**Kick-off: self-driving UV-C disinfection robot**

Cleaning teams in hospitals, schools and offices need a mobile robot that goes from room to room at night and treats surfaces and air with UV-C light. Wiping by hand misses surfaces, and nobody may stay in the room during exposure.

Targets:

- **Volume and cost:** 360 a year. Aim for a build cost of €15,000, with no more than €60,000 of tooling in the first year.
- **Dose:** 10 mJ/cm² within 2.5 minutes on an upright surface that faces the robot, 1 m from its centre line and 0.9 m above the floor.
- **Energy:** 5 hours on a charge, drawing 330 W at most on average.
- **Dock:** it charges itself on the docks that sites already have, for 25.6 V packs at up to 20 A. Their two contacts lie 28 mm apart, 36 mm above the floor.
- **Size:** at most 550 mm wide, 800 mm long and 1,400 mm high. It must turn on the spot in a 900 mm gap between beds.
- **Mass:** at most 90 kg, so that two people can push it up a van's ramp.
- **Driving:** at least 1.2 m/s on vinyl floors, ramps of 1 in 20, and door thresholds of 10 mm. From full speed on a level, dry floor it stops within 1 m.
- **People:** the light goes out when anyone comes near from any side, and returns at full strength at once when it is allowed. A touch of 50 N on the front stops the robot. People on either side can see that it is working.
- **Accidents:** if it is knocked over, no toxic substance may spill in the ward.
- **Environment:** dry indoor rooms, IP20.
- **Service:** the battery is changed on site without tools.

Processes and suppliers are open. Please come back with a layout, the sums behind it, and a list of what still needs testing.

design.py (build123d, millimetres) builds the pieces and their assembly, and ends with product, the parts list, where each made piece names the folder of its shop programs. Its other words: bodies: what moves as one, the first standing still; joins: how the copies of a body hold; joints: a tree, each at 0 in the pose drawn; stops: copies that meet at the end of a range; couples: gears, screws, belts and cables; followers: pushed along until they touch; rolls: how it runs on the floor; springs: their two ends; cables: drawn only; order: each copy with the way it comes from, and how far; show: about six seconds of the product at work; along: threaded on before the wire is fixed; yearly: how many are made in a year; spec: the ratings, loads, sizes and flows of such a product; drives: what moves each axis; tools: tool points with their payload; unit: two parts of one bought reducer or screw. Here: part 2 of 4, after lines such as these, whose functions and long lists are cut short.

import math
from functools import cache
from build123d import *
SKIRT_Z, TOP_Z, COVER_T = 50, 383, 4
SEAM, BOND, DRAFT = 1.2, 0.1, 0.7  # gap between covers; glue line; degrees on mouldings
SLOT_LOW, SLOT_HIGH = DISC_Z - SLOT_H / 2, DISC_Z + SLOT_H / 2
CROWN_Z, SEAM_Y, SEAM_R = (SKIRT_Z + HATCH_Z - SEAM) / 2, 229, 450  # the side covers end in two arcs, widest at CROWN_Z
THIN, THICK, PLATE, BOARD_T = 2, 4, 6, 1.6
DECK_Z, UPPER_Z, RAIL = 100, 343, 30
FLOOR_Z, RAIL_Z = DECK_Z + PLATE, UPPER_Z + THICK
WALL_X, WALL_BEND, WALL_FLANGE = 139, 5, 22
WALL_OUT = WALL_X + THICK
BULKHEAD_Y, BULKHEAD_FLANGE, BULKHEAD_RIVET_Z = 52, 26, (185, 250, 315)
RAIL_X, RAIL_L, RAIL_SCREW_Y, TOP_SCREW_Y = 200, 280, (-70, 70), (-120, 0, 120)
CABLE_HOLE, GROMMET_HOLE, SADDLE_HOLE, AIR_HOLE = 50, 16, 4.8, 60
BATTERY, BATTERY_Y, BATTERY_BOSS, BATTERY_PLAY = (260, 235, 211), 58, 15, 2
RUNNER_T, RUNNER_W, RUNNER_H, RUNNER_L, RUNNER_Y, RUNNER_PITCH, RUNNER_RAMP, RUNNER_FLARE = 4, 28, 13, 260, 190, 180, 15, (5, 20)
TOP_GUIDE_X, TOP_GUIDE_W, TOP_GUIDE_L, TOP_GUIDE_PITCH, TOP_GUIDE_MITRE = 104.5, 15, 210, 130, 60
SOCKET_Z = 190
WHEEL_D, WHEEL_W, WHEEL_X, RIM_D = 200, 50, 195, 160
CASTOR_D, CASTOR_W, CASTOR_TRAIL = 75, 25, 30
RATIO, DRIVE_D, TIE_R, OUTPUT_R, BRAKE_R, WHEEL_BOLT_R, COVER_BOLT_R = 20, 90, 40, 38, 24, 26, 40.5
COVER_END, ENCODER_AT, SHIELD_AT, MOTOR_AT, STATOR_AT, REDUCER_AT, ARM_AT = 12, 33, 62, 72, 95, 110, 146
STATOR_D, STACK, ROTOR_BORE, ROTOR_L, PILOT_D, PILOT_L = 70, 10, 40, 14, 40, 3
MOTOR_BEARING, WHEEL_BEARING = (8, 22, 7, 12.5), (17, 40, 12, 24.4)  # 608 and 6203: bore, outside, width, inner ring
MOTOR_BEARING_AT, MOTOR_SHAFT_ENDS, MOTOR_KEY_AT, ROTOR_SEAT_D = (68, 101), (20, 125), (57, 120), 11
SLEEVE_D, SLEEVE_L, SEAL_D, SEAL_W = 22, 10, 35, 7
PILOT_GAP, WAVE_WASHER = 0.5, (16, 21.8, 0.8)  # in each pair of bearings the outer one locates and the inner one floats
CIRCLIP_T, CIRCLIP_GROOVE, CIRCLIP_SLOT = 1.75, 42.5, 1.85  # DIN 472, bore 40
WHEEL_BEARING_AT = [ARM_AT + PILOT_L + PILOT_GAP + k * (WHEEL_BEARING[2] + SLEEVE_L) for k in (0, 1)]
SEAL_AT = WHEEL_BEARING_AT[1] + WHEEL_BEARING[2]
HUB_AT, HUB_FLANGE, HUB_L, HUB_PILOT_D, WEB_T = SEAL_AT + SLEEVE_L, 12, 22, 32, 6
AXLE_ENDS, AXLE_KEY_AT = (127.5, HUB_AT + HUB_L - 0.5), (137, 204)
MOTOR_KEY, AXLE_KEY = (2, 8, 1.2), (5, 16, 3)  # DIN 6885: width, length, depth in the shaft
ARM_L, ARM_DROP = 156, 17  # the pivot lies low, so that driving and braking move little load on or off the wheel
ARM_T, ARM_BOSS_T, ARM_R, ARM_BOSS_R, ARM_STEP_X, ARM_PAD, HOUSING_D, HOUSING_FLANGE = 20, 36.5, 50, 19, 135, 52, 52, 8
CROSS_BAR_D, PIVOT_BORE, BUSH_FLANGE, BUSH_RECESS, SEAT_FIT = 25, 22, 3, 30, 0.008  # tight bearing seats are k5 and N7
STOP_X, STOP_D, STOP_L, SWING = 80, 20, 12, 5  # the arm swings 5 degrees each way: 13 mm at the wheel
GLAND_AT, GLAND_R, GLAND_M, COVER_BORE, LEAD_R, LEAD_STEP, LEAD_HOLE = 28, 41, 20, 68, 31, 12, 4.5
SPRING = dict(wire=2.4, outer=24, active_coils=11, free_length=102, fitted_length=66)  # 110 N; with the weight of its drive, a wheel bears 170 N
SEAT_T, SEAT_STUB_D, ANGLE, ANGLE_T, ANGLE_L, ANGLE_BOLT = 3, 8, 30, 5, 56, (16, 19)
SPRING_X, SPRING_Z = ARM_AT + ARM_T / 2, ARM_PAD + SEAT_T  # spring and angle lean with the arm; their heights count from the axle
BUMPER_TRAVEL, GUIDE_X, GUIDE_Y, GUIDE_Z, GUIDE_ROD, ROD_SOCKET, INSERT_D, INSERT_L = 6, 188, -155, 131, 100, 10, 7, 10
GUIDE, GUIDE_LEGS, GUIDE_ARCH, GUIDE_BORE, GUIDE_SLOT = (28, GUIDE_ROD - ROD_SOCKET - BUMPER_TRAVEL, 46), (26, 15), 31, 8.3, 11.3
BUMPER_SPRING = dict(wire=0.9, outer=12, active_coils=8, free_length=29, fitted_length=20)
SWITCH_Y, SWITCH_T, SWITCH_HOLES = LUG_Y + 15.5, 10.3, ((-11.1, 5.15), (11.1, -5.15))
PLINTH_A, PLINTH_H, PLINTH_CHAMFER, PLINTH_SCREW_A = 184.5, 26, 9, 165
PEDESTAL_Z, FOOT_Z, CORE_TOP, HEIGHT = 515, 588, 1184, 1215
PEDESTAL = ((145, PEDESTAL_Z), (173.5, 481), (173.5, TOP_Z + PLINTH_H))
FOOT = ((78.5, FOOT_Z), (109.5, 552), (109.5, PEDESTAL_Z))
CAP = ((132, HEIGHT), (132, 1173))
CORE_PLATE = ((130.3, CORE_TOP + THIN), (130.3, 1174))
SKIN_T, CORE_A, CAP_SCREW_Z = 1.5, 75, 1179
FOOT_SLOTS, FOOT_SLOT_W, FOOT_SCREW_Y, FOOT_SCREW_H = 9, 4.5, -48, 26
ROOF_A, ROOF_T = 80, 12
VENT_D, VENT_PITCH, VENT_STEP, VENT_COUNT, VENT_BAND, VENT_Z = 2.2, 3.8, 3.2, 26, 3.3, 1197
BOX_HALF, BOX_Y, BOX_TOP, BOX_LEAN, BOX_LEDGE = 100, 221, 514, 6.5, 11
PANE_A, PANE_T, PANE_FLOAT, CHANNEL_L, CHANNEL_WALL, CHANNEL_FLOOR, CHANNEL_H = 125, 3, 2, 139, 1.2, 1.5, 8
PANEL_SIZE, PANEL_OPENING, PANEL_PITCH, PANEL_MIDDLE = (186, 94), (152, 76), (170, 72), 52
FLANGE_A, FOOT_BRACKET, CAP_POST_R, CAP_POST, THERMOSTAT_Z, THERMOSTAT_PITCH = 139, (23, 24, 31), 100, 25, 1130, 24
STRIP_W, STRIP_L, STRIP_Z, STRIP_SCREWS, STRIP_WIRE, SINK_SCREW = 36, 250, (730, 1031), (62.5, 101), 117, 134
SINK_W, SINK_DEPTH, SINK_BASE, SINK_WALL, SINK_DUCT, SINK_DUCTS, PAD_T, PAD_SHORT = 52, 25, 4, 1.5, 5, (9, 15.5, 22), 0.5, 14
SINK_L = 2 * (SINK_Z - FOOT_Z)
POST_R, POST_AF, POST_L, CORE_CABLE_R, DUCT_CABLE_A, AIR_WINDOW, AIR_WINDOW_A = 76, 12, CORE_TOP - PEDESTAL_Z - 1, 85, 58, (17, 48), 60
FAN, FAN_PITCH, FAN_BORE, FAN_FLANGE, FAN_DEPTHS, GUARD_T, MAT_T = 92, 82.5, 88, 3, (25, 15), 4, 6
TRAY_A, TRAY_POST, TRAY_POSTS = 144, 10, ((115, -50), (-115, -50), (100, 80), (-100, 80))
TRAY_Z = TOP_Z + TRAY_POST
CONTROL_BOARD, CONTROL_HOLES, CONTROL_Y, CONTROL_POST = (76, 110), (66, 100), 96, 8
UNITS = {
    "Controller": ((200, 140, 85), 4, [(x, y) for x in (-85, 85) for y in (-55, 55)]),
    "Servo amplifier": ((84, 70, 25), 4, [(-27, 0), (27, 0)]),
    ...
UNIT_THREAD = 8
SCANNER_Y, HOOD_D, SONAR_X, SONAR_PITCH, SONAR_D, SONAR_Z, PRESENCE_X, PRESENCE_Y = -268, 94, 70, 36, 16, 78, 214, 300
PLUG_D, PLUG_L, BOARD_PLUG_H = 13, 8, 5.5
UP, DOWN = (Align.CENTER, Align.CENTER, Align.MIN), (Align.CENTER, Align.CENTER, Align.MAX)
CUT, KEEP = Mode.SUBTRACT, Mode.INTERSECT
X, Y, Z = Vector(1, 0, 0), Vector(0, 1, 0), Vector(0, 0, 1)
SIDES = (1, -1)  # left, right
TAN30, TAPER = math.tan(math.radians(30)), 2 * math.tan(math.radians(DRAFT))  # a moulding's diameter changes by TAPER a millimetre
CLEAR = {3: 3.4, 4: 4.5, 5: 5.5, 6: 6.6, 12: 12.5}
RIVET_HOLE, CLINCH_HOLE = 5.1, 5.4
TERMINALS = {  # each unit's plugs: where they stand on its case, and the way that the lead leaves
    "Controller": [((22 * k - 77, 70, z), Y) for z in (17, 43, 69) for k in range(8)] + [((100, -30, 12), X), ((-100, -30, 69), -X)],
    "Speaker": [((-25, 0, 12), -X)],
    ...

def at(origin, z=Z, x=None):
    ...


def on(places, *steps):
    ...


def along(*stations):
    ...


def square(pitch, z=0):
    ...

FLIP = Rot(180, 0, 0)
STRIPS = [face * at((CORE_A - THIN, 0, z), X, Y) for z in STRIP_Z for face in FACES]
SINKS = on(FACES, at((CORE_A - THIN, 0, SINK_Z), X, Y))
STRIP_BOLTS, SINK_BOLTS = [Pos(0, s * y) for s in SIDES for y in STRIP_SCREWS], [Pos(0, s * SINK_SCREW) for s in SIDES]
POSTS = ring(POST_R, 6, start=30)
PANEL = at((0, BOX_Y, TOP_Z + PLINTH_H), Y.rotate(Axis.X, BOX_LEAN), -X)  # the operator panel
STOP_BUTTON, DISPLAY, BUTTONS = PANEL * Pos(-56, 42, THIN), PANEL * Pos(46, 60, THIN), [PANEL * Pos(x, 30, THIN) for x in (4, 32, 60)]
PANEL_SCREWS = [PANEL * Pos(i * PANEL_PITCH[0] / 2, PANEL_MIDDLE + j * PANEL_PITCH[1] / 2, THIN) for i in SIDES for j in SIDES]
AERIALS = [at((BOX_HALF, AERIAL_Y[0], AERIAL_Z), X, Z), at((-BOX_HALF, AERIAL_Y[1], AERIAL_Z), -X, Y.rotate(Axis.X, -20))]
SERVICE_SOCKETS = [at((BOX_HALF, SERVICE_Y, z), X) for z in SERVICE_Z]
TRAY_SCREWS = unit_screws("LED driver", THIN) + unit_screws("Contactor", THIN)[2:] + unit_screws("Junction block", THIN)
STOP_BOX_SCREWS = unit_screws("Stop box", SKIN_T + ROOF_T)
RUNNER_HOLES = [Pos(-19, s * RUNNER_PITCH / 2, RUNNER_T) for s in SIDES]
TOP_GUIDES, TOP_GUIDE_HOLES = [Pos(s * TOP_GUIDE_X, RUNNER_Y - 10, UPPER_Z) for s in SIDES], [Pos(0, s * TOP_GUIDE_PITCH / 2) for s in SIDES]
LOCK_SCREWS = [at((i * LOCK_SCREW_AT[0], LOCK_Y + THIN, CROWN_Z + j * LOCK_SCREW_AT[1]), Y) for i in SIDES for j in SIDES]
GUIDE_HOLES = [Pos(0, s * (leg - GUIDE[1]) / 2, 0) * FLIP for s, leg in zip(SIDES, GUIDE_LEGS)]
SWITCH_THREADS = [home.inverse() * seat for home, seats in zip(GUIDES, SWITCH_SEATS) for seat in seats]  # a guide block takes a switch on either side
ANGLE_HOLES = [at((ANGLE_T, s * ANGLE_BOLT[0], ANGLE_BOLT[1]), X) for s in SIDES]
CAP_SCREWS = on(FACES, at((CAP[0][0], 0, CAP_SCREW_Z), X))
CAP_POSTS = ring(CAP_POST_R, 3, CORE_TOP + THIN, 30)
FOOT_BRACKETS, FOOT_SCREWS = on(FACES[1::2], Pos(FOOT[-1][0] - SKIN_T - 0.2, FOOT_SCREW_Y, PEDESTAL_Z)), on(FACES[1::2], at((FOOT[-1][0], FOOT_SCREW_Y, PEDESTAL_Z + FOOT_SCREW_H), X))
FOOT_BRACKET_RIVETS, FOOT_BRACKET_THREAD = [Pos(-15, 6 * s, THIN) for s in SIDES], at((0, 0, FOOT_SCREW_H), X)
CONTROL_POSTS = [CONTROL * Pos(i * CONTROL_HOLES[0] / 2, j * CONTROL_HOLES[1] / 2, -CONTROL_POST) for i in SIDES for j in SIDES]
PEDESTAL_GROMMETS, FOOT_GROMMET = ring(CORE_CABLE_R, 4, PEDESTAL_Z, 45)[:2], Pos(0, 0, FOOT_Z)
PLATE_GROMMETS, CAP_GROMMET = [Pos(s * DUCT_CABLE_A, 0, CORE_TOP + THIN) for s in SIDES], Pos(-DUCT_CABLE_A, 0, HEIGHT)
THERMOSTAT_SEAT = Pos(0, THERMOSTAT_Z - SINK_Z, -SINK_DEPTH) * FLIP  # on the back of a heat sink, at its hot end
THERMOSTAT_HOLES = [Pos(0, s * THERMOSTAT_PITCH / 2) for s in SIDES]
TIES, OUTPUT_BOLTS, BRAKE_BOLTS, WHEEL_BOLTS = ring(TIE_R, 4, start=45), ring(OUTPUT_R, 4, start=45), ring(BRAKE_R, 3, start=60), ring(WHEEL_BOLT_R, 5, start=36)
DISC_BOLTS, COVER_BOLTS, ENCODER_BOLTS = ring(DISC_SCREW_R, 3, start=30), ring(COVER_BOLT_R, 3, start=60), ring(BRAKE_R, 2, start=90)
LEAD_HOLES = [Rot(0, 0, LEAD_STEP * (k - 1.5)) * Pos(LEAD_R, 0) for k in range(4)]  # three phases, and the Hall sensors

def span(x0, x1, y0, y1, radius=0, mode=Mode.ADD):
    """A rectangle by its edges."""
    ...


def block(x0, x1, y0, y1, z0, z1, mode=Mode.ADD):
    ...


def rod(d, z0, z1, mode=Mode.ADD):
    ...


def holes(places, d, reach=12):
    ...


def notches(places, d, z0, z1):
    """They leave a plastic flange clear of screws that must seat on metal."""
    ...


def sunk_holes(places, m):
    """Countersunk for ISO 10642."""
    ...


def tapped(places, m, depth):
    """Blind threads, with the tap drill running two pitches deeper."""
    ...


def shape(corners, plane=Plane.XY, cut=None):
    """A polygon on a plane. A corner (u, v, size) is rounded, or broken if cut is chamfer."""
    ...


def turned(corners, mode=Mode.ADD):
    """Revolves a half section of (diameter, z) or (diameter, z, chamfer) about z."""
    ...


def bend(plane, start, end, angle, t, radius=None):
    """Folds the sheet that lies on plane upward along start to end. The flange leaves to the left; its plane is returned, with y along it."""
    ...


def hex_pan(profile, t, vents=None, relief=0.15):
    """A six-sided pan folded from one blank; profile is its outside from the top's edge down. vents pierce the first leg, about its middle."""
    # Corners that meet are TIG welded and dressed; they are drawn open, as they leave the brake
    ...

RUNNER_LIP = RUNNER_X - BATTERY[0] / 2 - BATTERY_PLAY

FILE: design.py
RUNNER_TIP, TOP_GUIDE_H = 0.4, UPPER_Z - FLOOR_Z - RUNNER_T - BATTERY[2] - BATTERY_PLAY


def runner_lip():
    """In plan: it flares toward each end, and stops where the ramp begins."""
    end = RUNNER_L / 2 - RUNNER_RAMP
    half = [(-RUNNER_LIP, end - RUNNER_FLARE[1]), (RUNNER_FLARE[0] - RUNNER_LIP, end), (0, end)]
    return shape(half + [(x, -y) for x, y in half[::-1]])


def make_battery_runner():  # both ends are alike, so that it serves left and right
    half = [(RUNNER_L / 2, 0), (RUNNER_L / 2, RUNNER_TIP), (RUNNER_L / 2 - RUNNER_RAMP, RUNNER_T)]
    with BuildPart() as runner:
        extrude(shape(half + [(-y, z) for y, z in half[::-1]], Plane.YZ), RUNNER_W, dir=-X)
        extrude(runner_lip(), RUNNER_H, dir=Z)
        sunk_holes(RUNNER_HOLES, 4)
    return runner.part


def make_battery_guide():
    """Over the pack: it keeps that level while it is drawn out."""
    end, slant = TOP_GUIDE_L / 2, TOP_GUIDE_H / 2 * math.tan(math.radians(TOP_GUIDE_MITRE))
    with BuildPart() as guide:
        extrude(shape([(-end, 0), (-end, -TOP_GUIDE_H), (end - slant, -TOP_GUIDE_H), (end + slant, 0)], Plane.YZ), TOP_GUIDE_W / 2, both=True)
        tapped(TOP_GUIDE_HOLES, 4, 14)
    return guide.part


def make_payload_rail():  # 30 x 30 profile, slot 8
    with BuildPart() as rail:
        with BuildSketch(Plane.XZ):
            RectangleRounded(RAIL, RAIL, 2)
            Circle(3.4, mode=CUT)
            with PolarLocations(RAIL / 2, 4):
                Polygon((1, -4.1), (1, 4.1), (-2.2, 4.1), (-2.2, 8.25), (-5, 8.25), (-9, 4.25), (-9, -4.25), (-5, -8.25), (-2.2, -8.25), (-2.2, -4.1), align=None, mode=CUT)
        extrude(amount=RAIL_L / 2, both=True)
    return rail.part


def make_guide_block():
    """Its two legs hold the rod over 70 mm, so that a low blow doesn't cock it. The rear one is slotted, so that either end of the bumper can give alone."""
    (width, length, height), (front, rear), rise = GUIDE, GUIDE_LEGS, GUIDE_Z - FLOOR_Z
    with BuildPart() as guide:
        Box(width, length, height, align=UP)
        block(-width / 2, width / 2, front - length / 2, length / 2 - rear, 0, GUIDE_ARCH, CUT)
        with Locations(at((0, -length / 2, rise), Y)):
            rod(GUIDE_BORE, 0, front, CUT)
            rod(BUMPER_SPRING["outer"] + 1, 0, BUMPER_SPRING["fitted_length"] - BUMPER_TRAVEL, CUT)
        with BuildSketch(at((0, length / 2, rise), -Y, X)):
            SlotOverall(GUIDE_SLOT, GUIDE_BORE)
        extrude(amount=rear, mode=CUT)
        tapped(GUIDE_HOLES, 5, 12)
        tapped(SWITCH_THREADS, 3, 7)
    return guide.part


def coil(spring):
    with BuildPart() as tube:
        rod(spring["outer"], 0, spring["fitted_length"])
        rod(spring["outer"] - 2 * spring["wire"], 0, spring["fitted_length"], CUT)
    return tube.part


def make_bumper_spring():
    return coil(BUMPER_SPRING)


# ================================================================ Suspension and drive
def make_wheel_spring():
    return coil(SPRING)


def make_spring_seat():
    spigot = SPRING["outer"] - 2 * SPRING["wire"] - 1
    with BuildPart() as seat:
        turned([(0, -SEAT_T - 4.5), (SEAT_STUB_D + 0.08, -SEAT_T - 4.5, 0.5), (SEAT_STUB_D + 0.08, -SEAT_T), (SPRING["outer"], -SEAT_T), (SPRING["outer"], 0), (spigot, 0), (spigot, 16, 2), (0, 16)])
    return seat.part


def make_spring_angle():
    with BuildPart() as angle:
        block(0, ANGLE, -ANGLE_L / 2, ANGLE_L / 2, 0, ANGLE)
        block(ANGLE_T, ANGLE, -ANGLE_L / 2, ANGLE_L / 2, ANGLE_T, ANGLE, CUT)
        holes(ANGLE_HOLES, CLEAR[6])
        holes([Pos(SPRING_X - WALL_OUT, 0, 0)], SEAT_STUB_D)
    return angle.part


def make_cross_bar():
    """Stands between the walls; the two pivot screws go into its ends."""
    with BuildPart() as bar:
        rod(CROSS_BAR_D, -WALL_X, WALL_X)
        tapped([Pos(0, 0, WALL_X), Pos(0, 0, -WALL_X) * FLIP], 12, 20)
    return bar.part


def arm_outline():
    """A spring pad lies on each edge, so that one arm serves left and right."""
    with BuildSketch() as outline:
        with BuildLine():
            edge = FilletPolyline((-ARM_R, 0), (-ARM_R, ARM_PAD), (-14, ARM_PAD), radius=ARM_R - 15)
            pad = Line(edge @ 1, (18, ARM_PAD))
            lean = math.asin(ARM_BOSS_R / math.dist((18, ARM_PAD), (ARM_L, 0))) - math.atan2(ARM_PAD, ARM_L - 18)
            taper = Line(pad @ 1, (ARM_L - ARM_BOSS_R * math.sin(lean), ARM_BOSS_R * math.cos(lean)))
            RadiusArc(taper @ 1, (ARM_L + ARM_BOSS_R, 0), ARM_BOSS_R)
            mirror(about=Plane.XZ)
        make_face()
    return outline.sketch


SEAT_HOLES = [at((0, s * ARM_PAD, ARM_T / 2), s * Y) for s in SIDES]
BUSH_SEATS = [Pos(0, 0, BUSH_FLANGE) * FLIP, Pos(0, 0, ARM_BOSS_T)]
STOP_SLOT = 2 * round((ARM_L - STOP_X) * math.sin(math.radians(SWING)) - 0.45, 1)


def make_swing_arm():
    with BuildPart() as arm:
        with BuildSketch():
            add(arm_outline())
        extrude(amount=ARM_BOSS_T)
        block(-ARM_PAD - 1, ARM_STEP_X, -ARM_PAD - 1, ARM_PAD + 1, ARM_T, ARM_BOSS_T, CUT)
        turned([(0, 0), (HOUSING_D + 1, 0), (HOUSING_D, 0.5), (HOUSING_D, ARM_T - 0.5), (HOUSING_D + 1, ARM_T), (0, ARM_T)], CUT)
        with Locations((ARM_L, 0)):
            rod(PIVOT_BORE, 0, ARM_BOSS_T, CUT)
            rod(BUSH_RECESS, 0, BUSH_FLANGE, CUT)
            for place in BUSH_SEATS:
                with Locations(place):
                    Cone(PIVOT_BORE / 2, PIVOT_BORE / 2 + 0.5, 0.5, align=DOWN, mode=CUT)
        with BuildSketch(), Locations((STOP_X, 0)):
            SlotCenterToCenter(STOP_SLOT, STOP_D + 1, rotation=90)
        extrude(amount=ARM_T, mode=CUT)
        holes(OUTPUT_BOLTS, CLEAR[5], ARM_T)
        with Locations(*SEAT_HOLES):
            Cylinder(SEAT_STUB_D / 2, 6.5, align=DOWN, mode=CUT)
            with Locations((0, 0, -6.5)):
                Cone(0, SEAT_STUB_D / 2 - 0.1, 2.35, align=DOWN, mode=CUT)
    return arm.part


def make_bearing_housing():
    """The outer bearing is pressed against the shoulder and kept there by a circlip; the inner one slides in its bore."""
    bore, slip, seat, shoulder, end = WHEEL_BEARING[1] - SEAT_FIT, WHEEL_BEARING[1] + 0.02, WHEEL_BEARING_AT[1] - ARM_AT, SEAL_AT - ARM_AT, HUB_AT - ARM_AT - 1
    with BuildPart() as housing:
        turned([(slip, 0.3, 0.5), (HOUSING_D - 0.03, 0.3, 0.8), (HOUSING_D - 0.03, ARM_T), (DRIVE_D, ARM_T, 0.5), (DRIVE_D, ARM_T + HOUSING_FLANGE, 0.5), (HOUSING_D, ARM_T + HOUSING_FLANGE),
                (HOUSING_D, end, 2), (SLEEVE_D + 4, end), (SLEEVE_D + 4, shoulder + SEAL_W + 0.5), (SEAL_D, shoulder + SEAL_W + 0.5), (SEAL_D, shoulder, 0.5), (bore, shoulder), (bore, seat), (slip, seat)])
        rod(CIRCLIP_GROOVE, seat - CIRCLIP_SLOT, seat, CUT)
        holes(OUTPUT_BOLTS, CLEAR[5], 40)
    return housing.part


def key_seats(d, key, stations):
    return [at((d / 2 - key[2], 0, z), X, Z) for z in stations]


def keyways(d, key, stations):
    for place in key_seats(d, key, stations):
        with BuildSketch(place) as seat:
            SlotOverall(key[1], key[0])
        extrude(seat.sketch, d, dir=X, mode=CUT)


def keyway_top(d, key):
    return d / 2 + key[0] - key[2] + 0.3


def keyed_bore(d, key, z0, z1):
    rod(d, z0, z1, CUT)
    block(0, keyway_top(d, key), -key[0] / 2, key[0] / 2, z0, z1, CUT)


def make_axle():
    d, (inner, outer) = WHEEL_BEARING[0], AXLE_ENDS
    with BuildPart() as axle:
        turned([(0, inner), (d - 0.02, inner, 0.5), (d - 0.02, ARM_AT), (SLEEVE_D, ARM_AT), (SLEEVE_D, WHEEL_BEARING_AT[0]), (d + SEAT_FIT, WHEEL_BEARING_AT[0]), (d + SEAT_FIT, outer, 0.5), (0, outer)])
        keyways(d, AXLE_KEY, AXLE_KEY_AT)
        tapped(along(outer), 6, 14)
    return axle.part


def make_axle_sleeve():
    """One stands between the wheel bearings, one under the seal's lip."""
    with BuildPart() as sleeve:
        bore = WHEEL_BEARING[0] + 0.2
        turned([(bore, 0, 0.3), (SLEEVE_D, 0, 0.5), (SLEEVE_D, SLEEVE_L, 0.5), (bore, SLEEVE_L, 0.3)])
    return sleeve.part


def make_wheel_hub():
    bore, outside = WHEEL_BEARING[0] + 0.04, 2 * WHEEL_BOLT_R + 18
    with BuildPart() as hub:
        turned([(bore, 0, 0.5), (outside, 0, 1), (outside, HUB_FLANGE, 0.5), (HUB_PILOT_D - 0.05, HUB_FLANGE), (HUB_PILOT_D - 0.05, HUB_L, 1), (bore, HUB_L, 0.5)])
        keyed_bore(WHEEL_BEARING[0], AXLE_KEY, 0, HUB_L)
        holes(WHEEL_BOLTS, 6, HUB_FLANGE)
    return hub.part


def make_motor_housing():
    """z = 0 is the face that the end shield closes."""
    length, shoulder, floor = REDUCER_AT - MOTOR_AT, STATOR_AT - MOTOR_AT, MOTOR_BEARING_AT[1] - MOTOR_AT
    bore, seat, lip = STATOR_D + 0.05, MOTOR_BEARING[1] - SEAT_FIT, 17
    with BuildPart() as housing:
        turned([(bore, 0, 0.8), (DRIVE_D, 0, 0.5), (DRIVE_D, length, 0.5), (PILOT_D - 0.03, length), (PILOT_D - 0.03, length + PILOT_L, 0.5), (lip, length + PILOT_L), (lip, floor + MOTOR_BEARING[2]),
                (seat, floor + MOTOR_BEARING[2]), (seat, floor, 0.5), (STATOR_D - 2, floor), (STATOR_D - 2, shoulder), (bore, shoulder)])
        holes(TIES, CLEAR[4], length)
    return housing.part


def make_end_shield():
    """Steel, since the brake's disc rubs on its back. Its bearing floats on a wave washer."""
    thick, seat, floor = MOTOR_AT - SHIELD_AT, MOTOR_BEARING[1] + 0.03, MOTOR_BEARING_AT[0] - WAVE_WASHER[2] - SHIELD_AT
    with BuildPart() as shield:
        turned([(17, 0), (DRIVE_D, 0, 0.5), (DRIVE_D, thick, 0.5), (STATOR_D, thick), (STATOR_D, thick + PILOT_L, 0.5), (seat, thick + PILOT_L, 0.5), (seat, floor), (17, floor)])
        holes(TIES, CLEAR[4])
        holes(LEAD_HOLES, LEAD_HOLE, 15)
        tapped(on(BRAKE_BOLTS, FLIP), 3, 9.5)
        tapped(on(COVER_BOLTS, FLIP), 3, 6.5)
    return shield.part


def make_motor_shaft():
    d, (inner, outer) = MOTOR_BEARING[0], MOTOR_SHAFT_ENDS
    collar, seat = MOTOR_BEARING_AT[0] + MOTOR_BEARING[2], STATOR_AT - STACK - 4
    with BuildPart() as shaft:
        journal, press = d + SEAT_FIT, ROTOR_SEAT_D + 0.04
        turned([(0, inner), (journal, inner, 0.5), (journal, collar), (12, collar), (12, seat), (press, seat), (press, MOTOR_BEARING_AT[1], 0.4), (journal, MOTOR_BEARING_AT[1]), (journal, outer, 0.5), (0, outer)])
        keyways(d, MOTOR_KEY, MOTOR_KEY_AT)
    return shaft.part


def make_rotor_hub():
    with BuildPart() as hub:
        turned([(ROTOR_SEAT_D, -2, 0.3), (ROTOR_BORE + 4, -2, 0.3), (ROTOR_BORE + 4, 0), (ROTOR_BORE - 0.04, 0), (ROTOR_BORE - 0.04, ROTOR_L, 0.5), (ROTOR_SEAT_D, ROTOR_L, 0.3)])
    return hub.part


GLAND_BOSS = at((GLAND_R, 0, GLAND_AT - SHIELD_AT), X)


def drive_cover_blank():
    """Closes brake and encoder; z = 0 lies on the end shield."""
    end = COVER_END - SHIELD_AT
    with BuildPart() as cover:
        turned([(0, end), (COVER_BORE + 4.4 + end * TAPER, end, 1.5), (COVER_BORE + 4.4, -3), (DRIVE_D, -3), (DRIVE_D, 0), (0, 0)])
        with Locations(GLAND_BOSS):
            Cone(13.2, 13, 12, align=DOWN)
        turned([(0, end + 2.2), (COVER_BORE + end * TAPER, end + 2.2, 0.5), (COVER_BORE, 0), (0, 0)], CUT)
        notches(TIES, 7.6, -3, 0)
        holes(COVER_BOLTS, CLEAR[3], 5)
    return cover.part


def make_drive_cover():
    with BuildPart() as cover:
        add(drive_cover_blank())
        holes([GLAND_BOSS], GLAND_M, 10)
    return cover.part


# ================================================================ Tower
PLINTH_EDGE = [(0, 0), (0, PLINTH_H - PLINTH_CHAMFER), (-PLINTH_CHAMFER, PLINTH_H), (-15, PLINTH_H), (-15, PLINTH_H - 4), (-10.5, PLINTH_H - 4), (-4, PLINTH_H - 10.5)]
PLINTH_SECTION, BOX_PLINTH_SECTION = PLINTH_EDGE + [(-4, 8), (-30, 8), (-30, 0)], PLINTH_EDGE + [(-4, 0)]
BOX_PLINTH_X, BOX_PLINTH_Y = BOX_HALF + BOX_LEDGE, BOX_Y + BOX_LEDGE


def rear_face_y(apothem, x):
    """Where a hexagon's two rear faces stand at x."""
    return (apothem - abs(x) / 2) / math.cos(math.radians(30))


BOX_PLINTH_L = BOX_PLINTH_Y - rear_face_y(PLINTH_A, BOX_PLINTH_X)


def mitred(section, length, start, end):
    """A profile along y with its outer face at x = 0; each end is cut back by its angle."""
    slant = lambda angle: 40 * math.tan(math.radians(angle))
    with BuildPart() as strip:
        extrude(shape(section, Plane.XZ), length, both=True)
        extrude(shape([(0, -length / 2), (0, length / 2), (-40, length / 2 - slant(end)), (-40, slant(start) - length / 2)]), PLINTH_H, dir=Z, mode=KEEP)
    return strip.part


def make_plinth():
    with BuildPart() as plinth:
        add(mitred(PLINTH_SECTION, 2 * PLINTH_A * TAN30, 30, 30))
        holes([Pos(PLINTH_SCREW_A - PLINTH_A, 0)], 6, 9)
    return plinth.part


def make_rear_box_plinth():
    return mitred(BOX_PLINTH_SECTION, 2 * BOX_PLINTH_X, 45, 45)


def make_left_box_plinth():
    return mitred(BOX_PLINTH_SECTION, BOX_PLINTH_L, 30, 45)


def make_right_box_plinth():
    return mitred(BOX_PLINTH_SECTION, BOX_PLINTH_L, 45, 30)


def make_pedestal():
    band = PEDESTAL[1][0]
    with BuildPart() as pedestal:
        add(hex_pan(PEDESTAL, THIN))
        holes(on(POSTS, Pos(0, 0, PEDESTAL_Z)), CLEAR[6])
        holes(PEDESTAL_GROMMETS, GROMMET_HOLE)
        holes(along(PEDESTAL_Z), FAN_BORE)  # under the foot
        holes(square(FAN_PITCH, PEDESTAL_Z), CLINCH_HOLE)
        holes(on(FOOT_BRACKETS, *FOOT_BRACKET_RIVETS), RIVET_HOLE)
        for s in SIDES:  # the rear corner opens into the box
            with BuildSketch(Plane(Rot(0, 0, 90 - 30 * s) * at((band, 0, 0), X, Y))), Locations((s * (band * TAN30 - 40), 425)):
                RectangleRounded(120, 100, 6)
            extrude(amount=-THIN, mode=CUT)
    return pedestal.part


def make_tower_flange():  # under the pedestal's top, it takes the posts' pull when the tower is pushed
    top = PEDESTAL_Z - THIN
    with BuildPart() as plate:
        with BuildSketch(Plane.XY.offset(top)) as plan:
            RegularPolygon(FLANGE_A, 6, major_radius=False, rotation=30)
            fillet(plan.vertices(), 12)
        extrude(amount=-THICK)
        holes(on(POSTS, Pos(0, 0, top)), CLEAR[6])
        holes(PEDESTAL_GROMMETS, GROMMET_HOLE + 8)
        holes(along(top), FAN_BORE)
        holes(square(FAN_PITCH, top), CLEAR[4])
        holes(on(FOOT_BRACKETS, *FOOT_BRACKET_RIVETS), RIVET_HOLE)
    return plate.part


def make_rear_box():
    low, lean, half = TOP_Z + PLINTH_H, math.radians(BOX_LEAN), BOX_HALF - 2 * THIN
    back = Plane((0, BOX_Y, low), x_dir=X, z_dir=-Plane(PANEL).z_dir)
    foot, head = 0.5, (BOX_TOP - low) / math.cos(lean) - 2 * THIN * math.tan(math.pi / 4 - lean / 2)
    (top_a, top_z), (band_a, band_z), _ = PEDESTAL
    under = BOX_TOP - THIN
    meet = band_a + (top_a - band_a) * (under - band_z) / (top_z - band_z) + 0.2  # the pedestal's shoulder under the box's top
    flat = lambda plane, *points: [(p.X, p.Y) for p in map(plane.to_local_coords, map(Vector, points))]
    with BuildPart() as box:
        with BuildSketch(back):
            span(-half, half, foot, head)
        extrude(amount=THIN)
        top = bend(back, (1 - half, head), (half - 1, head), 90 - BOX_LEAN, THIN)
        front = flat(top, *[(x, rear_face_y(meet, x), BOX_TOP) for x in (half + 1.8, 0, -half - 1.8)])
        extrude(shape([(1 - half, 0), (half - 1, 0), (half + 1.8, 3), *front, (-half - 1.8, 3)], top), THIN, dir=top.z_dir)
        for s in SIDES:
            side = bend(back, *[(s * half, y) for y in (head - 1, foot)[::s]], 90, THIN)
            x, root = BOX_HALF - THIN, (head - 1 - foot) / 2 * s
            edge = flat(side, (x, BOX_Y - 10, low), *[(x, rear_face_y(a, x), z) for a, z in ((band_a + 0.2, low), (band_a + 0.2, band_z), (meet, under))], (x, BOX_Y - 20, under))
            extrude(shape([(root, 0), *edge, (-root, 0)], side), THIN, dir=side.z_dir)
        with BuildSketch(PANEL * Pos(0, PANEL_MIDDLE)):  # a hand reaches the plugs, the face fuses and the filter through here
            RectangleRounded(*PANEL_OPENING, 8)
        extrude(amount=-THIN, mode=CUT)
        holes(PANEL_SCREWS, CLINCH_HOLE, 5)
        holes(AERIALS, 6.5, 3)
        holes(SERVICE_SOCKETS, 12.2, 3)
    return box.part


def make_panel():
    with BuildPart() as panel:
        with BuildSketch(), Locations((0, PANEL_MIDDLE)):
            RectangleRounded(*PANEL_SIZE, 5)
        extrude(amount=THIN)
        for places, d in (([STOP_BUTTON, DISPLAY], 22.3), (BUTTONS, 16.2), (PANEL_SCREWS, CLEAR[4])):
            holes(on([PANEL.inverse()], *places), d)
    return panel.part


def make_foot_bracket():  # three centre the foot on the pedestal and take its screws; their tips lead it in
    (length, width, height), root = FOOT_BRACKET, -2 * THIN
    with BuildPart() as bracket:
        extrude(shape([(-length, -width / 2, 3), (root, -width / 2), (root, width / 2), (-length, width / 2, 3)]), THIN, dir=Z)
        leg = bend(Plane.XY, (root, width / 2), (root, -width / 2), 90, THIN)
        with BuildSketch(leg):
            span(-width / 2, width / 2, 0, height + root)
        extrude(amount=THIN)
        with BuildSketch(bend(leg, (-width / 2, height + root), (width / 2, height + root), 40, THIN)):
            span(-width / 2, width / 2, 0, 8)
        extrude(amount=THIN)
        holes(FOOT_BRACKET_RIVETS, RIVET_HOLE, 3)
        holes([FOOT_BRACKET_THREAD], 4, 3)
    return bracket.part

def make_core_foot():
    """The low fan blows into it, and a window under each heat sink lets the air on."""
    with BuildSketch() as slots:  # they fan out down the slope
        for k in range(FOOT_SLOTS):
            step = k - (FOOT_SLOTS - 1) / 2
            with Locations((10.5 * step, 0)):
                SlotOverall(33, FOOT_SLOT_W, rotation=90 - 4 * step)
    with BuildPart() as foot:
        add(hex_pan(FOOT, SKIN_T, slots.sketch))
        with BuildSketch(Plane.XY.offset(FOOT_Z)):
            with PolarLocations(AIR_WINDOW_A, 6):
                RectangleRounded(*AIR_WINDOW, 2)
            with Locations(*POSTS):
                RegularPolygon(POST_AF / 2 + 0.3, 6, major_radius=False)
        extrude(amount=-SKIN_T, mode=CUT)
        holes([FOOT_GROMMET], GROMMET_HOLE, 3)
        holes(FOOT_SCREWS, CLEAR[5], 3)
    return foot.part


def make_core_half():
    """Three faces of the core, each with two windows for LED strips."""
    front, half = Plane((CORE_A, 0, 0), x_dir=-Y, z_dir=-X), (CORE_A - 2 * THIN) * TAN30
    side, height = half + (CORE_A - THIN) * TAN30 - 0.05, CORE_TOP - FOOT_Z
    with BuildPart() as core:
        with BuildSketch(front):
            span(-half, half, FOOT_Z, CORE_TOP)
        extrude(amount=THIN)
        for s in SIDES:
            with BuildSketch(bend(front, *[(s * half, z) for z in (CORE_TOP, FOOT_Z)[::s]], 60, THIN)):
                span(-height / 2, height / 2, 0, side)
            extrude(amount=THIN)
        with BuildSketch(*STRIPS):
            RectangleRounded(STRIP_W + 1.6, STRIP_L + 1.6, 3.5)
        extrude(amount=THIN, mode=CUT)
        holes(on(STRIPS, *SINK_BOLTS), CLEAR[3], 3)
    return core.part


def make_core_post():
    """The foot keeps it from turning. It ends 1 short of the core, so that its screw (1 N m) draws the core plate onto that, whatever height it was welded to."""
    across = POST_AF / math.cos(math.radians(30)) + 0.2
    with BuildPart() as post:
        hexagon(POST_AF, 0, POST_L)
        turned([(0, 0), (across, 0, 2), (across, POST_L, 2), (0, POST_L)], KEEP)
        tapped([Pos(0, 0, POST_L), FLIP], 6, 16)
    return post.part


SINK_THREADS = on(on([SINKS[0].inverse()], *STRIPS[::6]), *STRIP_BOLTS, *SINK_BOLTS)
SINK_PLUGS = on(on([SINKS[0].inverse()], *STRIPS[::6]), *[Pos(0, s * STRIP_WIRE) for s in SIDES])


def make_heat_sink():
    """One a face, standing on the foot. Its closed ducts take all the air; the middle one also takes the strips' leads."""
    with BuildPart() as sink:
        with BuildSketch(Plane.XZ):
            span(-SINK_W / 2, SINK_W / 2, -SINK_DEPTH, 0, 1)
            span(-SINK_DUCT, SINK_DUCT, 2 * SINK_WALL - SINK_DEPTH, -SINK_BASE, 0.5, CUT)
            for x in (s * duct for s in SIDES for duct in SINK_DUCTS):
                span(x - SINK_DUCT / 2, x + SINK_DUCT / 2, SINK_WALL - SINK_DEPTH, -SINK_BASE, 0.5, CUT)
        extrude(amount=SINK_L / 2, both=True)
        holes(SINK_THREADS + on([THERMOSTAT_SEAT], *THERMOSTAT_HOLES), 3, 5)
        holes(SINK_PLUGS, 9, 5)
    return sink.part


def make_thermal_pad():
    with BuildPart() as pad:
        with BuildSketch():
            RectangleRounded(STRIP_W, STRIP_L - 2 * PAD_SHORT, 3)
            with Locations(*STRIP_BOLTS):
                Circle(2, mode=CUT)
        extrude(amount=PAD_T)
    return pad.part


def make_led_strip():
    with BuildPart() as strip:
        with BuildSketch():
            RectangleRounded(STRIP_W, STRIP_L, 3)
            with Locations(*STRIP_BOLTS):
                Circle(1.6, mode=CUT)
        extrude(amount=BOARD_T)
    return strip.part


def make_core_plate():  # its six tabs meet the cap midway between its corners, where it can give
    with BuildPart() as plate:
        add(hex_pan(CORE_PLATE, THIN, relief=35))
        holes(along(CORE_TOP), FAN_BORE)
        holes(square(FAN_PITCH, CORE_TOP), CLEAR[4])
        holes(on(POSTS, Pos(0, 0, CORE_TOP)), CLEAR[6])
        holes(PLATE_GROMMETS, GROMMET_HOLE)
        holes(CAP_SCREWS, 3, 5)
        holes(CAP_POSTS, 4)
    return plate.part


def make_cap():
    middle = (HEIGHT - 2 * SKIN_T + CAP[1][1]) / 2
    with BuildSketch() as vents:  # two perforated bands that form an arrow
        spots = [((k - (VENT_COUNT - 1) / 2 + (row - 1) / 2) * VENT_PITCH, middle - VENT_Z + s * (VENT_BAND + row * VENT_STEP)) for s in SIDES for row in range(3) for k in range(VENT_COUNT)]
        with Locations(*spots):
            Circle(VENT_D / 2)
        with Locations((0, middle - CAP_SCREW_Z)):
            Circle(CLEAR[3] / 2)
    with BuildPart() as cap:
        add(hex_pan(CAP, SKIN_T, vents.sketch))
        holes([CAP_GROMMET], GROMMET_HOLE, 3)
        holes(STOP_BOX_SCREWS, CLEAR[4], 3)
    return cap.part


def make_roof_plate():
    with BuildPart() as plate:
        with BuildSketch():
            RegularPolygon(ROOF_A, 6, major_radius=False, rotation=30)
        extrude(amount=ROOF_T)
        holes(on([Pos(0, 0, -HEIGHT)], CAP_GROMMET), GROMMET_HOLE + 6, 15)  # clear of the grommet's rim
        holes(on([Pos(0, 0, -HEIGHT)], *STOP_BOX_SCREWS), CLEAR[4], 15)
    return plate.part


def make_pane_channel():
    inner, outer = PANE_T / 2 - 0.15, PANE_T / 2 + CHANNEL_WALL  # it grips the pane, and its lips lead that in
    with BuildPart() as channel:
        half = [(outer - 1.5, 0), (outer, 1.5), (outer, CHANNEL_H), (outer - 0.5, CHANNEL_H), (inner, CHANNEL_H - 1.5), (inner, CHANNEL_FLOOR)]
        extrude(shape(half + [(-x, z) for x, z in half[::-1]], Plane.XZ), CHANNEL_L / 2, both=True)
    return channel.part


def make_driver_tray():
    with BuildPart() as tray:
        with BuildSketch(Plane.XY.offset(TRAY_Z)) as plan:
            RegularPolygon(TRAY_A, 6, major_radius=False, rotation=30)
            fillet(plan.vertices(), 12)
            Circle(CABLE_HOLE / 2 + 10, mode=CUT)
        extrude(amount=THIN)
        holes(TRAY_SCREWS + [Pos(x, y, TRAY_Z) for x, y in TRAY_POSTS], CLEAR[4])
        holes(CONTROL_POSTS, 4.2)
    return tray.part


def make_control_board():  # fuses and switches the faces, and gathers the panel's leads
    with BuildPart() as board:
        with BuildSketch():
            RectangleRounded(*CONTROL_BOARD, 3)
            with GridLocations(*CONTROL_HOLES, 2, 2):
                Circle(1.6, mode=CUT)
        extrude(amount=BOARD_T)
    return board.part


# ================================================================ Bought parts
CAP_HEADS, BUTTON_HEADS = {3: 5.5, 4: 7, 5: 8.5, 6: 10}, {3: 5.7, 4: 7.6, 5: 9.5, 6: 10.5}
HEX_KEYS, LOCK_NUTS = {3: 2, 4: 2.5, 5: 3, 6: 4}, {4: (7, 3.2, 5), 6: (10, 5.2, 7), 12: (18, 10.8, 14.4)}


def hexagon(flats, z0, z1, mode=Mode.ADD):
    with BuildSketch(Plane.XY.offset(z0)) as section:
        RegularPolygon(flats / 2, 6, major_radius=False)
    extrude(section.sketch, z1 - z0, mode=mode)


def make_ring(bore, outside, z0, z1):
    with BuildPart() as part:
        rod(outside, z0, z1)
        rod(bore, z0, z1, CUT)
    return part.part


@cache
def make_screw(size):
    standard, thread = size.split()
    m, length = map(int, thread[1:].split("x"))
    top = {"ISO4762": m, "ISO7380": 0.55 * m, "ISO10642": 0}[standard]
    with BuildPart() as screw:
        turned([(0, -length), (m, -length, 0.1 * m), (m, 0), (0, 0)])
        if standard == "ISO4762":
            turned([(0, 0), (CAP_HEADS[m], 0), (CAP_HEADS[m], top, 0.1 * m), (0, top)])
        elif standard == "ISO7380":
            revolve(shape([(0, 0), (BUTTON_HEADS[m] / 2, 0), (BUTTON_HEADS[m] / 2, top, 0.45 * m), (0, top)], Plane.XZ), Axis.Z)
        else:
            Cone(m / 2, 1.12 * m, 0.62 * m, align=DOWN)
        hexagon(HEX_KEYS[m], top - 0.4 * m, top, CUT)
    return screw.part


@cache
def make_lock_nut(m):
    flats, steel, height = LOCK_NUTS[m]
    with BuildPart() as nut:
        hexagon(flats, 0, steel)
        turned([(0, steel), (0.94 * flats, steel), (0.94 * flats, height, 0.1 * m), (0, height)])
        rod(m, 0, height, CUT)
    return nut.part


def make_nut(m, flats, height):
    with BuildPart() as nut:
        hexagon(flats, 0, height)
        rod(m, 0, height, CUT)
    return nut.part


def make_washer(bore, outside, thickness):
    return make_ring(bore, outside, 0, thickness)


@cache
def make_rivet(grip):  # drawn as set
    with BuildPart() as rivet:
        turned([(3, 2), (6.5, 1.6), (10.1, 0.7), (10.1, 0), (4.8, 0), (4.8, -grip), (7, -grip), (7, -grip - 4.8, 1), (0, -grip - 4.8), (0, 0.6), (3, 0.6)])
    return rivet.part


def make_shoulder_screw(d, length, m, thread, head, height):  # ISO 7379; the shoulder ends on z = 0
    with BuildPart() as screw:
        turned([(0, -thread), (m, -thread, 0.6), (m, 0), (d - 0.03, 0), (d - 0.03, length), (head, length), (head, length + height, 0.8), (0, length + height)])
        hexagon(d / 2, length + 0.4 * height, length + height, CUT)
    return screw.part


def make_thumb_screw():
    with BuildPart() as screw:
        turned([(0, -8), (5, -8, 0.5), (5, 0), (10, 0), (10, 7.5), (20, 7.5, 0.5), (20, 11.5, 0.5), (0, 11.5)])
    return screw.part


def make_slot_nut():  # z = 0 is the rail's face
    with BuildPart() as nut:
        half = [(3.9, -1), (3.9, -2.2), (6.75, -2.2), (6.75, -5), (4.5, -7.2)]
        extrude(shape(half + [(-y, z) for y, z in half[::-1]], Plane.XZ), 10, both=True)
        rod(6, -8, 0, CUT)
    return nut.part


def make_standoff(length):
    with BuildPart() as standoff:
        hexagon(7, 0, length)
        rod(4, -8, 0)
        rod(4, length - 7.5, length, CUT)
    return standoff.part


def make_grommet(sheet, hole=GROMMET_HOLE):
    rim, lip, bore = hole + 5, hole + 2, hole - 4
    with BuildPart() as grommet:
        turned([(bore, 2), (rim, 2, 1), (rim, 0), (hole, 0), (hole, -sheet), (lip, -sheet), (lip, -sheet - 2, 1.5), (bore, -sheet - 2)])
    return grommet.part


def make_wire_saddle():  # its barbed stem is split, and drawn whole
    stem = SADDLE_HOLE - 0.1
    with BuildPart() as saddle:
        with BuildSketch(Plane.XZ):
            span(-11, 11, 0, 17, 2)
            span(-9.5, 9.5, 2, 15.5, 1, CUT)
        extrude(amount=3, both=True)
        turned([(0, 0), (stem, 0), (stem, -PLATE), (stem + 1, -PLATE), (stem - 2, -PLATE - 3), (0, -PLATE - 3)])
    return saddle.part


def make_gland():
    with BuildPart() as gland:
        turned([(0, -8), (GLAND_M, -8), (GLAND_M, 0), (21.2, 0), (21.2, 9), (25, 9, 0.5), (25, 27, 4), (0, 27)])
        hexagon(25, 0, 6.5)
        rod(12.2, -8, 27, CUT)
    return gland.part


def make_bumper_insert():  # its knurl is left out
    return make_ring(6, INSERT_D, -INSERT_L, 0)


def make_clinch_nut():
    with BuildPart() as nut:
        turned([(4, -0.9), (CLINCH_HOLE, -0.9), (CLINCH_HOLE, 0), (7.9, 0), (7.9, 2), (4, 2)])
    return nut.part


def make_cap_pad():
    with BuildPart() as pad:
        rod(12, CAP_POST, HEIGHT - SKIN_T - CORE_TOP - THIN)
    return pad.part


def make_circlip():  # drawn sprung into its groove
    outer, back, lug, gap = CIRCLIP_GROOVE / 2, 3.9, 5.8, 7
    with BuildPart() as clip:
        with BuildSketch():
            Circle(outer)
            with Locations((0, -0.2 * back)):
                Circle(outer - 0.8 * back, mode=CUT)
            span(-gap / 2 - 5.5, gap / 2 + 5.5, -outer, lug - outer + 1)
            Circle(outer, mode=KEEP)
            span(-gap / 2, gap / 2, -outer, 0, mode=CUT)
            with Locations(*[(s * (gap / 2 + 2.5), 4.3 - outer) for s in SIDES]):
                Circle(1.25, mode=CUT)
        extrude(amount=CIRCLIP_T)
    return clip.part


def make_pivot_bush():  # the flange lies on z = 0
    with BuildPart() as bush:
        turned([(16.03, BUSH_FLANGE, 0.3), (28, BUSH_FLANGE), (28, 0), (22.03, 0), (22.03, -13, 0.5), (16.03, -13, 0.3)])
    return bush.part


def make_bearing_ring(bearing, inner):
    bore, outside, width, middle = bearing
    return make_ring(bore, middle, 0, width) if inner else make_ring(middle + 0.1, outside, 0, width)


def make_shaft_seal():
    with BuildPart() as seal:
        turned([(SEAL_D, 0, 0.5), (SEAL_D, SEAL_W, 0.5), (31.5, SEAL_W), (31.5, 2), (26.5, 2), (26.5, 6.5), (25, 6.5), (SLEEVE_D, 5), (25, 2), (25, 0)])
    return seal.part


def make_key(key):
    with BuildPart() as part:
        with BuildSketch():
            SlotOverall(key[1], key[0])
        extrude(amount=key[0])
    return part.part


def make_motor_stator():
    with BuildPart() as stack:
        add(make_ring(51, STATOR_D, 0, STACK))
        with PolarLocations(25.5, 18):
            Box(2.4, 1.2, STACK, align=UP, mode=CUT)
    return stack.part


def make_motor_windings():
    with BuildPart() as windings:
        for foot, tip in ((0, -5), (STACK, STACK + 5)):
            turned([(53.6, foot), (66, foot), (66, tip, 1.5), (53.6, tip, 1.5)])
    return windings.part


def make_hall_board():
    with BuildPart() as board:
        add(make_ring(51.8, 63.8, STACK + 5, STACK + 6.2))
        block(0, 40, -40, 40, 0, 20, KEEP)
    return board.part


def make_motor_rotor():
    with BuildPart() as rotor:
        add(make_ring(ROTOR_BORE, 49.8, 0, ROTOR_L))
        with PolarLocations(24.9, 20):
            Box(5.4, 0.5, ROTOR_L, align=UP, mode=CUT)
    return rotor.part


def make_brake_body():  # coil, armature plate and spacer sleeves
    with BuildPart() as body:
        turned([(15, 5), (55, 5), (55, 8), (56, 8), (56, SHIELD_AT - ENCODER_AT, 0.5), (15, SHIELD_AT - ENCODER_AT)])
        with Locations(*BRAKE_BOLTS):
            Cylinder(2.75, 5, align=UP)
        holes(BRAKE_BOLTS, 3.2, 30)
        tapped(on(ENCODER_BOLTS, Pos(0, 0, SHIELD_AT - ENCODER_AT)), 3, 6.5)
    return body.part


def make_brake_disc():
    with BuildPart() as disc:
        turned([(0, 0), (40.5, 0), (40.5, 5), (14, 5), (14, 10), (0, 10)])
        keyed_bore(MOTOR_BEARING[0] + 0.03, MOTOR_KEY, 0, 10)
    return disc.part


def make_encoder_body():
    with BuildPart() as body:
        turned([(13, 0), (56, 0), (56, 3), (40, 3), (40, 14, 1), (9, 14), (9, 12), (36, 12), (36, 3), (13, 3)])
        notches(BRAKE_BOLTS, 6.5, 0, 3)
        holes(ENCODER_BOLTS, 3.2)
    return body.part


def make_encoder_disc():
    bore = MOTOR_BEARING[0] + 0.05  # a slip fit, bonded once the gap to the reader is set
    with BuildPart() as disc:
        turned([(bore, 1), (12.6, 1), (12.6, 7), (32, 7), (32, 8), (12.6, 8), (12.6, 11), (bore, 11)])
    return disc.part


REDUCER_L, CARRIER_AT = ARM_AT - REDUCER_AT, AXLE_ENDS[0] - REDUCER_AT - 0.5


def make_reducer_case():
    with BuildPart() as case:
        turned([(PILOT_D, 0, 0.5), (DRIVE_D, 0, 1), (DRIVE_D, REDUCER_L, 1), (PILOT_D - 0.03, REDUCER_L), (PILOT_D - 0.03, REDUCER_L + PILOT_L, 0.5), (31, REDUCER_L + PILOT_L), (31, REDUCER_L - 2.7),
                (60.2, REDUCER_L - 2.7), (60.2, CARRIER_AT - 0.3), (16.2, CARRIER_AT - 0.3), (16.2, PILOT_L + 0.3), (PILOT_D, PILOT_L + 0.3)])
        tapped(on(TIES, FLIP), 4, 11)
        tapped(on(OUTPUT_BOLTS, Pos(0, 0, REDUCER_L)), 5, 10)
    return case.part


def make_reducer_carrier():
    with BuildPart() as carrier:
        turned([(0, CARRIER_AT), (60, CARRIER_AT), (60, REDUCER_L - 3), (30.8, REDUCER_L - 3), (30.8, REDUCER_L - 1), (0, REDUCER_L - 1)])
        keyed_bore(WHEEL_BEARING[0], AXLE_KEY, 0, REDUCER_L)
    return carrier.part


def make_reducer_sun():
    with BuildPart() as sun:
        rod(16, PILOT_L + 1, CARRIER_AT - 0.5)
        keyed_bore(MOTOR_BEARING[0] + 0.03, MOTOR_KEY, 0, CARRIER_AT)
    return sun.part


def make_wheel_centre():
    web, half = HUB_AT + HUB_FLANGE - WHEEL_X, WHEEL_W / 2
    with BuildPart() as centre:
        turned([(HUB_PILOT_D, web, 0.5), (RIM_D - 9, web), (RIM_D - 7, -half), (RIM_D, -half), (RIM_D, half), (RIM_D - 7, half), (RIM_D - 9, web + WEB_T), (HUB_PILOT_D, web + WEB_T)])
        holes(WHEEL_BOLTS, CLEAR[6], half)
    return centre.part


def make_tyre():
    half = WHEEL_W / 2
    with BuildPart() as tyre:
        revolve(shape([(RIM_D / 2, -half), (WHEEL_D / 2, -half, 12), (WHEEL_D / 2, half, 12), (RIM_D / 2, half)], Plane.XZ), Axis.Z)
    return tyre.part


CASTOR_AXLE = at((CASTOR_TRAIL, 0, CASTOR_D / 2 - DECK_Z), Y)


def make_castor_head():
    with BuildPart() as head:
        turned([(0, 25), (12, 25, 1), (12, 0), (44, 0, 1.5), (44, -5), (12, -5), (12, -7.9), (17, -7.9), (17, -9.9), (0, -9.9)])
    return head.part


def make_castor_fork():
    axle, legs = CASTOR_AXLE.position, CASTOR_W + 4
    with BuildPart() as fork:
        with BuildSketch(Plane.XZ):
            span(-15.4, 15.4, -7.7, -5.2)
            with Locations((axle.X, axle.Z)):
                Circle(10.4)
            make_hull()
        extrude(amount=legs / 2 + 2.5, both=True)
        with Locations(CASTOR_AXLE):
            Cylinder(6.8, legs + 11.4)
        block(-50, 50, -legs / 2, legs / 2, -DECK_Z, -7.7, CUT)
        with Locations(CASTOR_AXLE):
            Cylinder(4, legs)
        rod(44, -7.7, -5.2)
        rod(12.2, -8, 0, CUT)
    return fork.part


def make_castor_wheel():
    half = [(4.1, 14.3), (9.2, 14.3), (9.2, 6), (28, 6), (28, CASTOR_W / 2), (CASTOR_D / 2, CASTOR_W / 2, 5)]
    with BuildPart() as wheel:
        revolve(shape(half + [(r, -z, *rest) for r, z, *rest in half[::-1]], Plane.XZ), Axis.Z)
    return wheel.part


def make_fan_frame(depth, ribbed=False):
    with BuildPart() as frame:
        with BuildSketch(Plane.XY, Plane.XY.offset(depth - FAN_FLANGE)):
            RectangleRounded(FAN, FAN, 4)
        extrude(amount=FAN_FLANGE)
        rod(FAN - 0.4, 0, depth)
        rod(FAN_BORE, 0, depth, CUT)
        rod(37, 0, 2.5)
        with PolarLocations(FAN_BORE / 4 + 0.5, 4):
            Box(FAN_BORE / 2, 4, 2.5, align=UP)
        rod(3, 0, depth - 3)
        if ribbed:
            with Locations(*square(FAN_PITCH)):
                rod(8, 0, depth)
        holes(square(FAN_PITCH), 4.3, depth)
    return frame.part


def make_fan_rotor(depth):
    with BuildPart() as rotor:
        with PolarLocations(30, 7), Locations(Pos(0, 0, depth / 2 + 1.2) * Rot(40, 0, 0)):
            Box(24.5, 1.25 * (depth - 6), 1)
        rod(FAN_BORE - 3, 0, depth, KEEP)
        turned([(3.1, 2.7), (38, 2.7), (38, depth - 0.5, 1.5), (0, depth - 0.5), (0, depth - 2.8), (3.1, depth - 2.8)])
    return rotor.part


def grille(size, radius):
    with BuildSketch() as grid:
        RectangleRounded(size, size, radius)
        for outer in (43, 30, 17):
            Circle(outer, mode=CUT)
            Circle(outer - 11)
        with PolarLocations(0, 2, angular_range=180):
            Rectangle(FAN_BORE, 2.5)
    return grid.sketch


def make_filter_guard():
    with BuildPart() as guard:
        extrude(grille(FAN, 4), GUARD_T)
        sunk_holes(square(FAN_PITCH, GUARD_T), 4)
    return guard.part


def make_filter_mat():
    with BuildPart() as mat:
        with BuildSketch(Plane.XY.offset(GUARD_T)):
            RectangleRounded(FAN, FAN, 4)
        extrude(amount=MAT_T)
    return mat.part


def make_filter_cover():  # it snaps over the guard; its barbs are left out
    with BuildPart() as cover:
        with BuildSketch(Plane.XY.offset(1)):
            RectangleRounded(FAN + 4, FAN + 4, 6)
            RectangleRounded(FAN + 0.1, FAN + 0.1, 4, mode=CUT)
        extrude(amount=GUARD_T + MAT_T - 1)
        extrude(Plane.XY.offset(GUARD_T + MAT_T) * grille(FAN + 4, 6), 2)
    return cover.part


LEVER_HINGE, LEVER_SWING, SWITCH_TAB = Pos(-11.5, 8.2, SWITCH_T / 2), 13, Pos(-9, -16, SWITCH_T / 2)


def make_switch_body():  # V3
    with BuildPart() as body:
        Box(27.8, 15.9, SWITCH_T, align=UP)
        fillet(body.edges().filter_by(Axis.Z), 1)
        with Locations(LEVER_HINGE):
            with Locations((0, 0, -3.95), (0, 0, 3.95)):
                Box(3, 2, 2.4)
            Cylinder(0.8, SWITCH_T - 2, mode=CUT)
        holes([Pos(x, y) for x, y in SWITCH_HOLES], 3.1)
        block(-9.25, -8.75, SWITCH_TAB.position.Y, -7, 2.75, 7.55)
        for y in (4.5, -1.5):
            block(13, 21.9, y - 0.25, y + 0.25, 2.75, 7.55)
    return body.part


def make_switch_lever():
    with BuildPart() as lever:
        Cylinder(0.7, SWITCH_T - 2.2)
        with Locations(Rot(0, 0, LEVER_SWING) * Pos(13, 0.65)):
            Box(26, 0.5, 4.4)
    return lever.part


def make_thermostat():  # a half-inch snap disc in its bracket
    with BuildPart() as thermostat:
        with BuildSketch():
            SlotCenterToCenter(THERMOSTAT_PITCH, 8, rotation=90)
            Circle(10)
        extrude(amount=0.7)
        turned([(0, 0), (17, 0), (17, 2), (15, 2), (15, 11, 0.4), (0, 11)])
        with Locations(*[(0, 6 * s, 11) for s in SIDES]):
            Box(6.3, 0.8, 9, align=UP)
        holes(THERMOSTAT_HOLES, CLEAR[3])
    return thermostat.part


def make_stop_body():
    with BuildPart() as body:
        turned([(0, -13), (22, -13), (22, 0), (29.5, 0), (29.5, 11, 1), (18.3, 11), (18.3, 5), (0, 5)])
    return body.part


def make_stop_head():
    with BuildPart() as head:
        revolve(shape([(0, 10.2), (9, 10.2), (9, 20), (20, 20, 1.5), (20, 39, 9.5), (0, 39)], Plane.XZ), Axis.Z)
    return head.part


def make_stop_contacts():
    with BuildPart() as contacts:
        block(-14.7, 14.7, -14.7, 14.7, -19, -13)
        for s in SIDES:
            block(5 * s - 4.85, 5 * s + 4.85, -19, 19, -47, -19)
    return contacts.part


def make_button_body():
    with BuildPart() as body:
        turned([(0, -26), (14, -26), (14, -15), (16, -15), (16, 0), (18, 0), (18, 2, 0.8), (12.2, 2), (12.2, -3.1), (0, -3.1)])
        with Locations(*[(x, 0, -26) for x in (-4, 0, 4)]):
            Box(0.5, 2.8, 7, align=DOWN)
    return body.part


def make_button_cap():
    with BuildPart() as cap:
        turned([(0, -0.5), (12, -0.5), (12, 2.3, 0.25), (0, 2.3)])
    return cap.part


def make_panel_fitting(head, height, thread, depth):
    """A display or socket that stands in a round hole of the box."""
    with BuildPart() as fitting:
        turned([(0, -depth), (thread, -depth, 0.5), (thread, 0), (head, 0), (head, height, 0.5), (head - 4, height), (head - 4, height - 1), (0, height - 1)])
    return fitting.part


def make_panel_nut(thread, flats):
    with BuildPart() as nut:
        hexagon(flats, THIN, THIN + 3)
        rod(thread, 0, 10, CUT)
    return nut.part


def make_aerial():
    with BuildPart() as aerial:
        turned([(0, -10), (6.35, -10), (6.35, 0), (13, 0), (13, 24, 1), (0, 24)])
        with Locations(at((0, 0, 17), X)):
            Cone(6, 4.8, 86, align=UP)
    return aerial.part


def make_pane():  # mitred: the six are bonded edge to edge, and lift off as one tube
    edge = [(x, (PANE_A + x) * TAN30 - BOND) for x in (-PANE_T / 2, PANE_T / 2)]
    with BuildPart() as pane:
        extrude(shape(edge + [(x, -y) for x, y in edge[::-1]]), CORE_TOP - PEDESTAL_Z - 2 * CHANNEL_FLOOR - PANE_FLOAT, dir=Z)
    return pane.part


def make_battery():
    width, length, height = BATTERY
    floor, rear = FLOOR_Z + RUNNER_T, BATTERY_Y + length
    with BuildPart() as battery:
        block(-width / 2, width / 2, BATTERY_Y, rear, floor, floor + height)
        fillet(battery.edges(), 4)
        block(-18.5, 18.5, BATTERY_Y, BATTERY_Y + 10, SOCKET_Z - 7.5, SOCKET_Z + 7.5, CUT)
        block(-50, 50, rear - 12, rear, CROWN_Z - 45, CROWN_Z + 45, CUT)
        with Locations(*[(s * width / 2, BATTERY_Y + length / 2, floor + height - 45) for s in SIDES]):  # a hand hold in each side
            Box(44, 100, 32, mode=CUT)
        with Locations(*LOCK_SCREWS):
            rod(18, -THIN - BATTERY_BOSS, -THIN)
        tapped(on(LOCK_SCREWS, Pos(0, 0, -THIN)), 6, 12)
    return battery.part


def unit_case(name):
    size, m, spots = UNITS[name]
    with BuildPart() as case:
        Box(*size, align=UP)
        fillet(case.edges().filter_by(Axis.Z), 3)
        tapped([Pos(x, y) * FLIP for x, y in spots], m, UNIT_THREAD)
        with Locations(*[at(point, way) for point, way in TERMINALS[name]]):
            Cylinder(PLUG_D / 2, PLUG_L, align=UP)
    return case.part


def make_finned_unit(name):
    width, length, height = UNITS[name][0]
    with BuildPart() as unit:
        add(unit_case(name))
        with Locations((0, 0, height)), GridLocations(10, 1, width // 10 - 2, 1):
            Box(6, length, 6, align=DOWN, mode=CUT)
    return unit.part


def make_battery_socket():
    with BuildPart() as socket:
        add(unit_case("Battery socket"))
        block(-18.3, 18.3, -7.3, 7.3, BULKHEAD_Y - BATTERY_Y - 10, 0)
        chamfer(socket.edges().group_by(Axis.Z)[0], 3)
    return socket.part


def make_stop_box():
    with BuildPart() as box:
        add(unit_case("Stop box"))
        add(make_stop_body().moved(Pos(0, 0, UNITS["Stop box"][0][2])))
    return box.part


def make_speaker():
    with BuildPart() as speaker:
        add(unit_case("Speaker"))
        with Locations((0, 0, UNITS["Speaker"][0][2])):
            Cone(7, 21, 6, align=DOWN, mode=CUT)
    return speaker.part


def make_laser_scanner():
    base, top = UNITS["Laser scanner"][0][2], SLOT_HIGH - FLOOR_Z - 4
    with BuildPart() as scanner:
        add(unit_case("Laser scanner"))
        turned([(0, base), (HOOD_D, base), (HOOD_D, base + 9), (HOOD_D - 18, base + 10), (HOOD_D - 4, top - 6), (HOOD_D, top - 6), (HOOD_D, top, 2), (0, top)])
    return scanner.part


def make_charge_contacts():
    with BuildPart() as contacts:
        add(unit_case("Charge contacts"))
        with Locations(*[(14 * s, 0, UNITS["Charge contacts"][0][2]) for s in SIDES]):
            Box(16, 40, 2, align=UP)
    return contacts.part
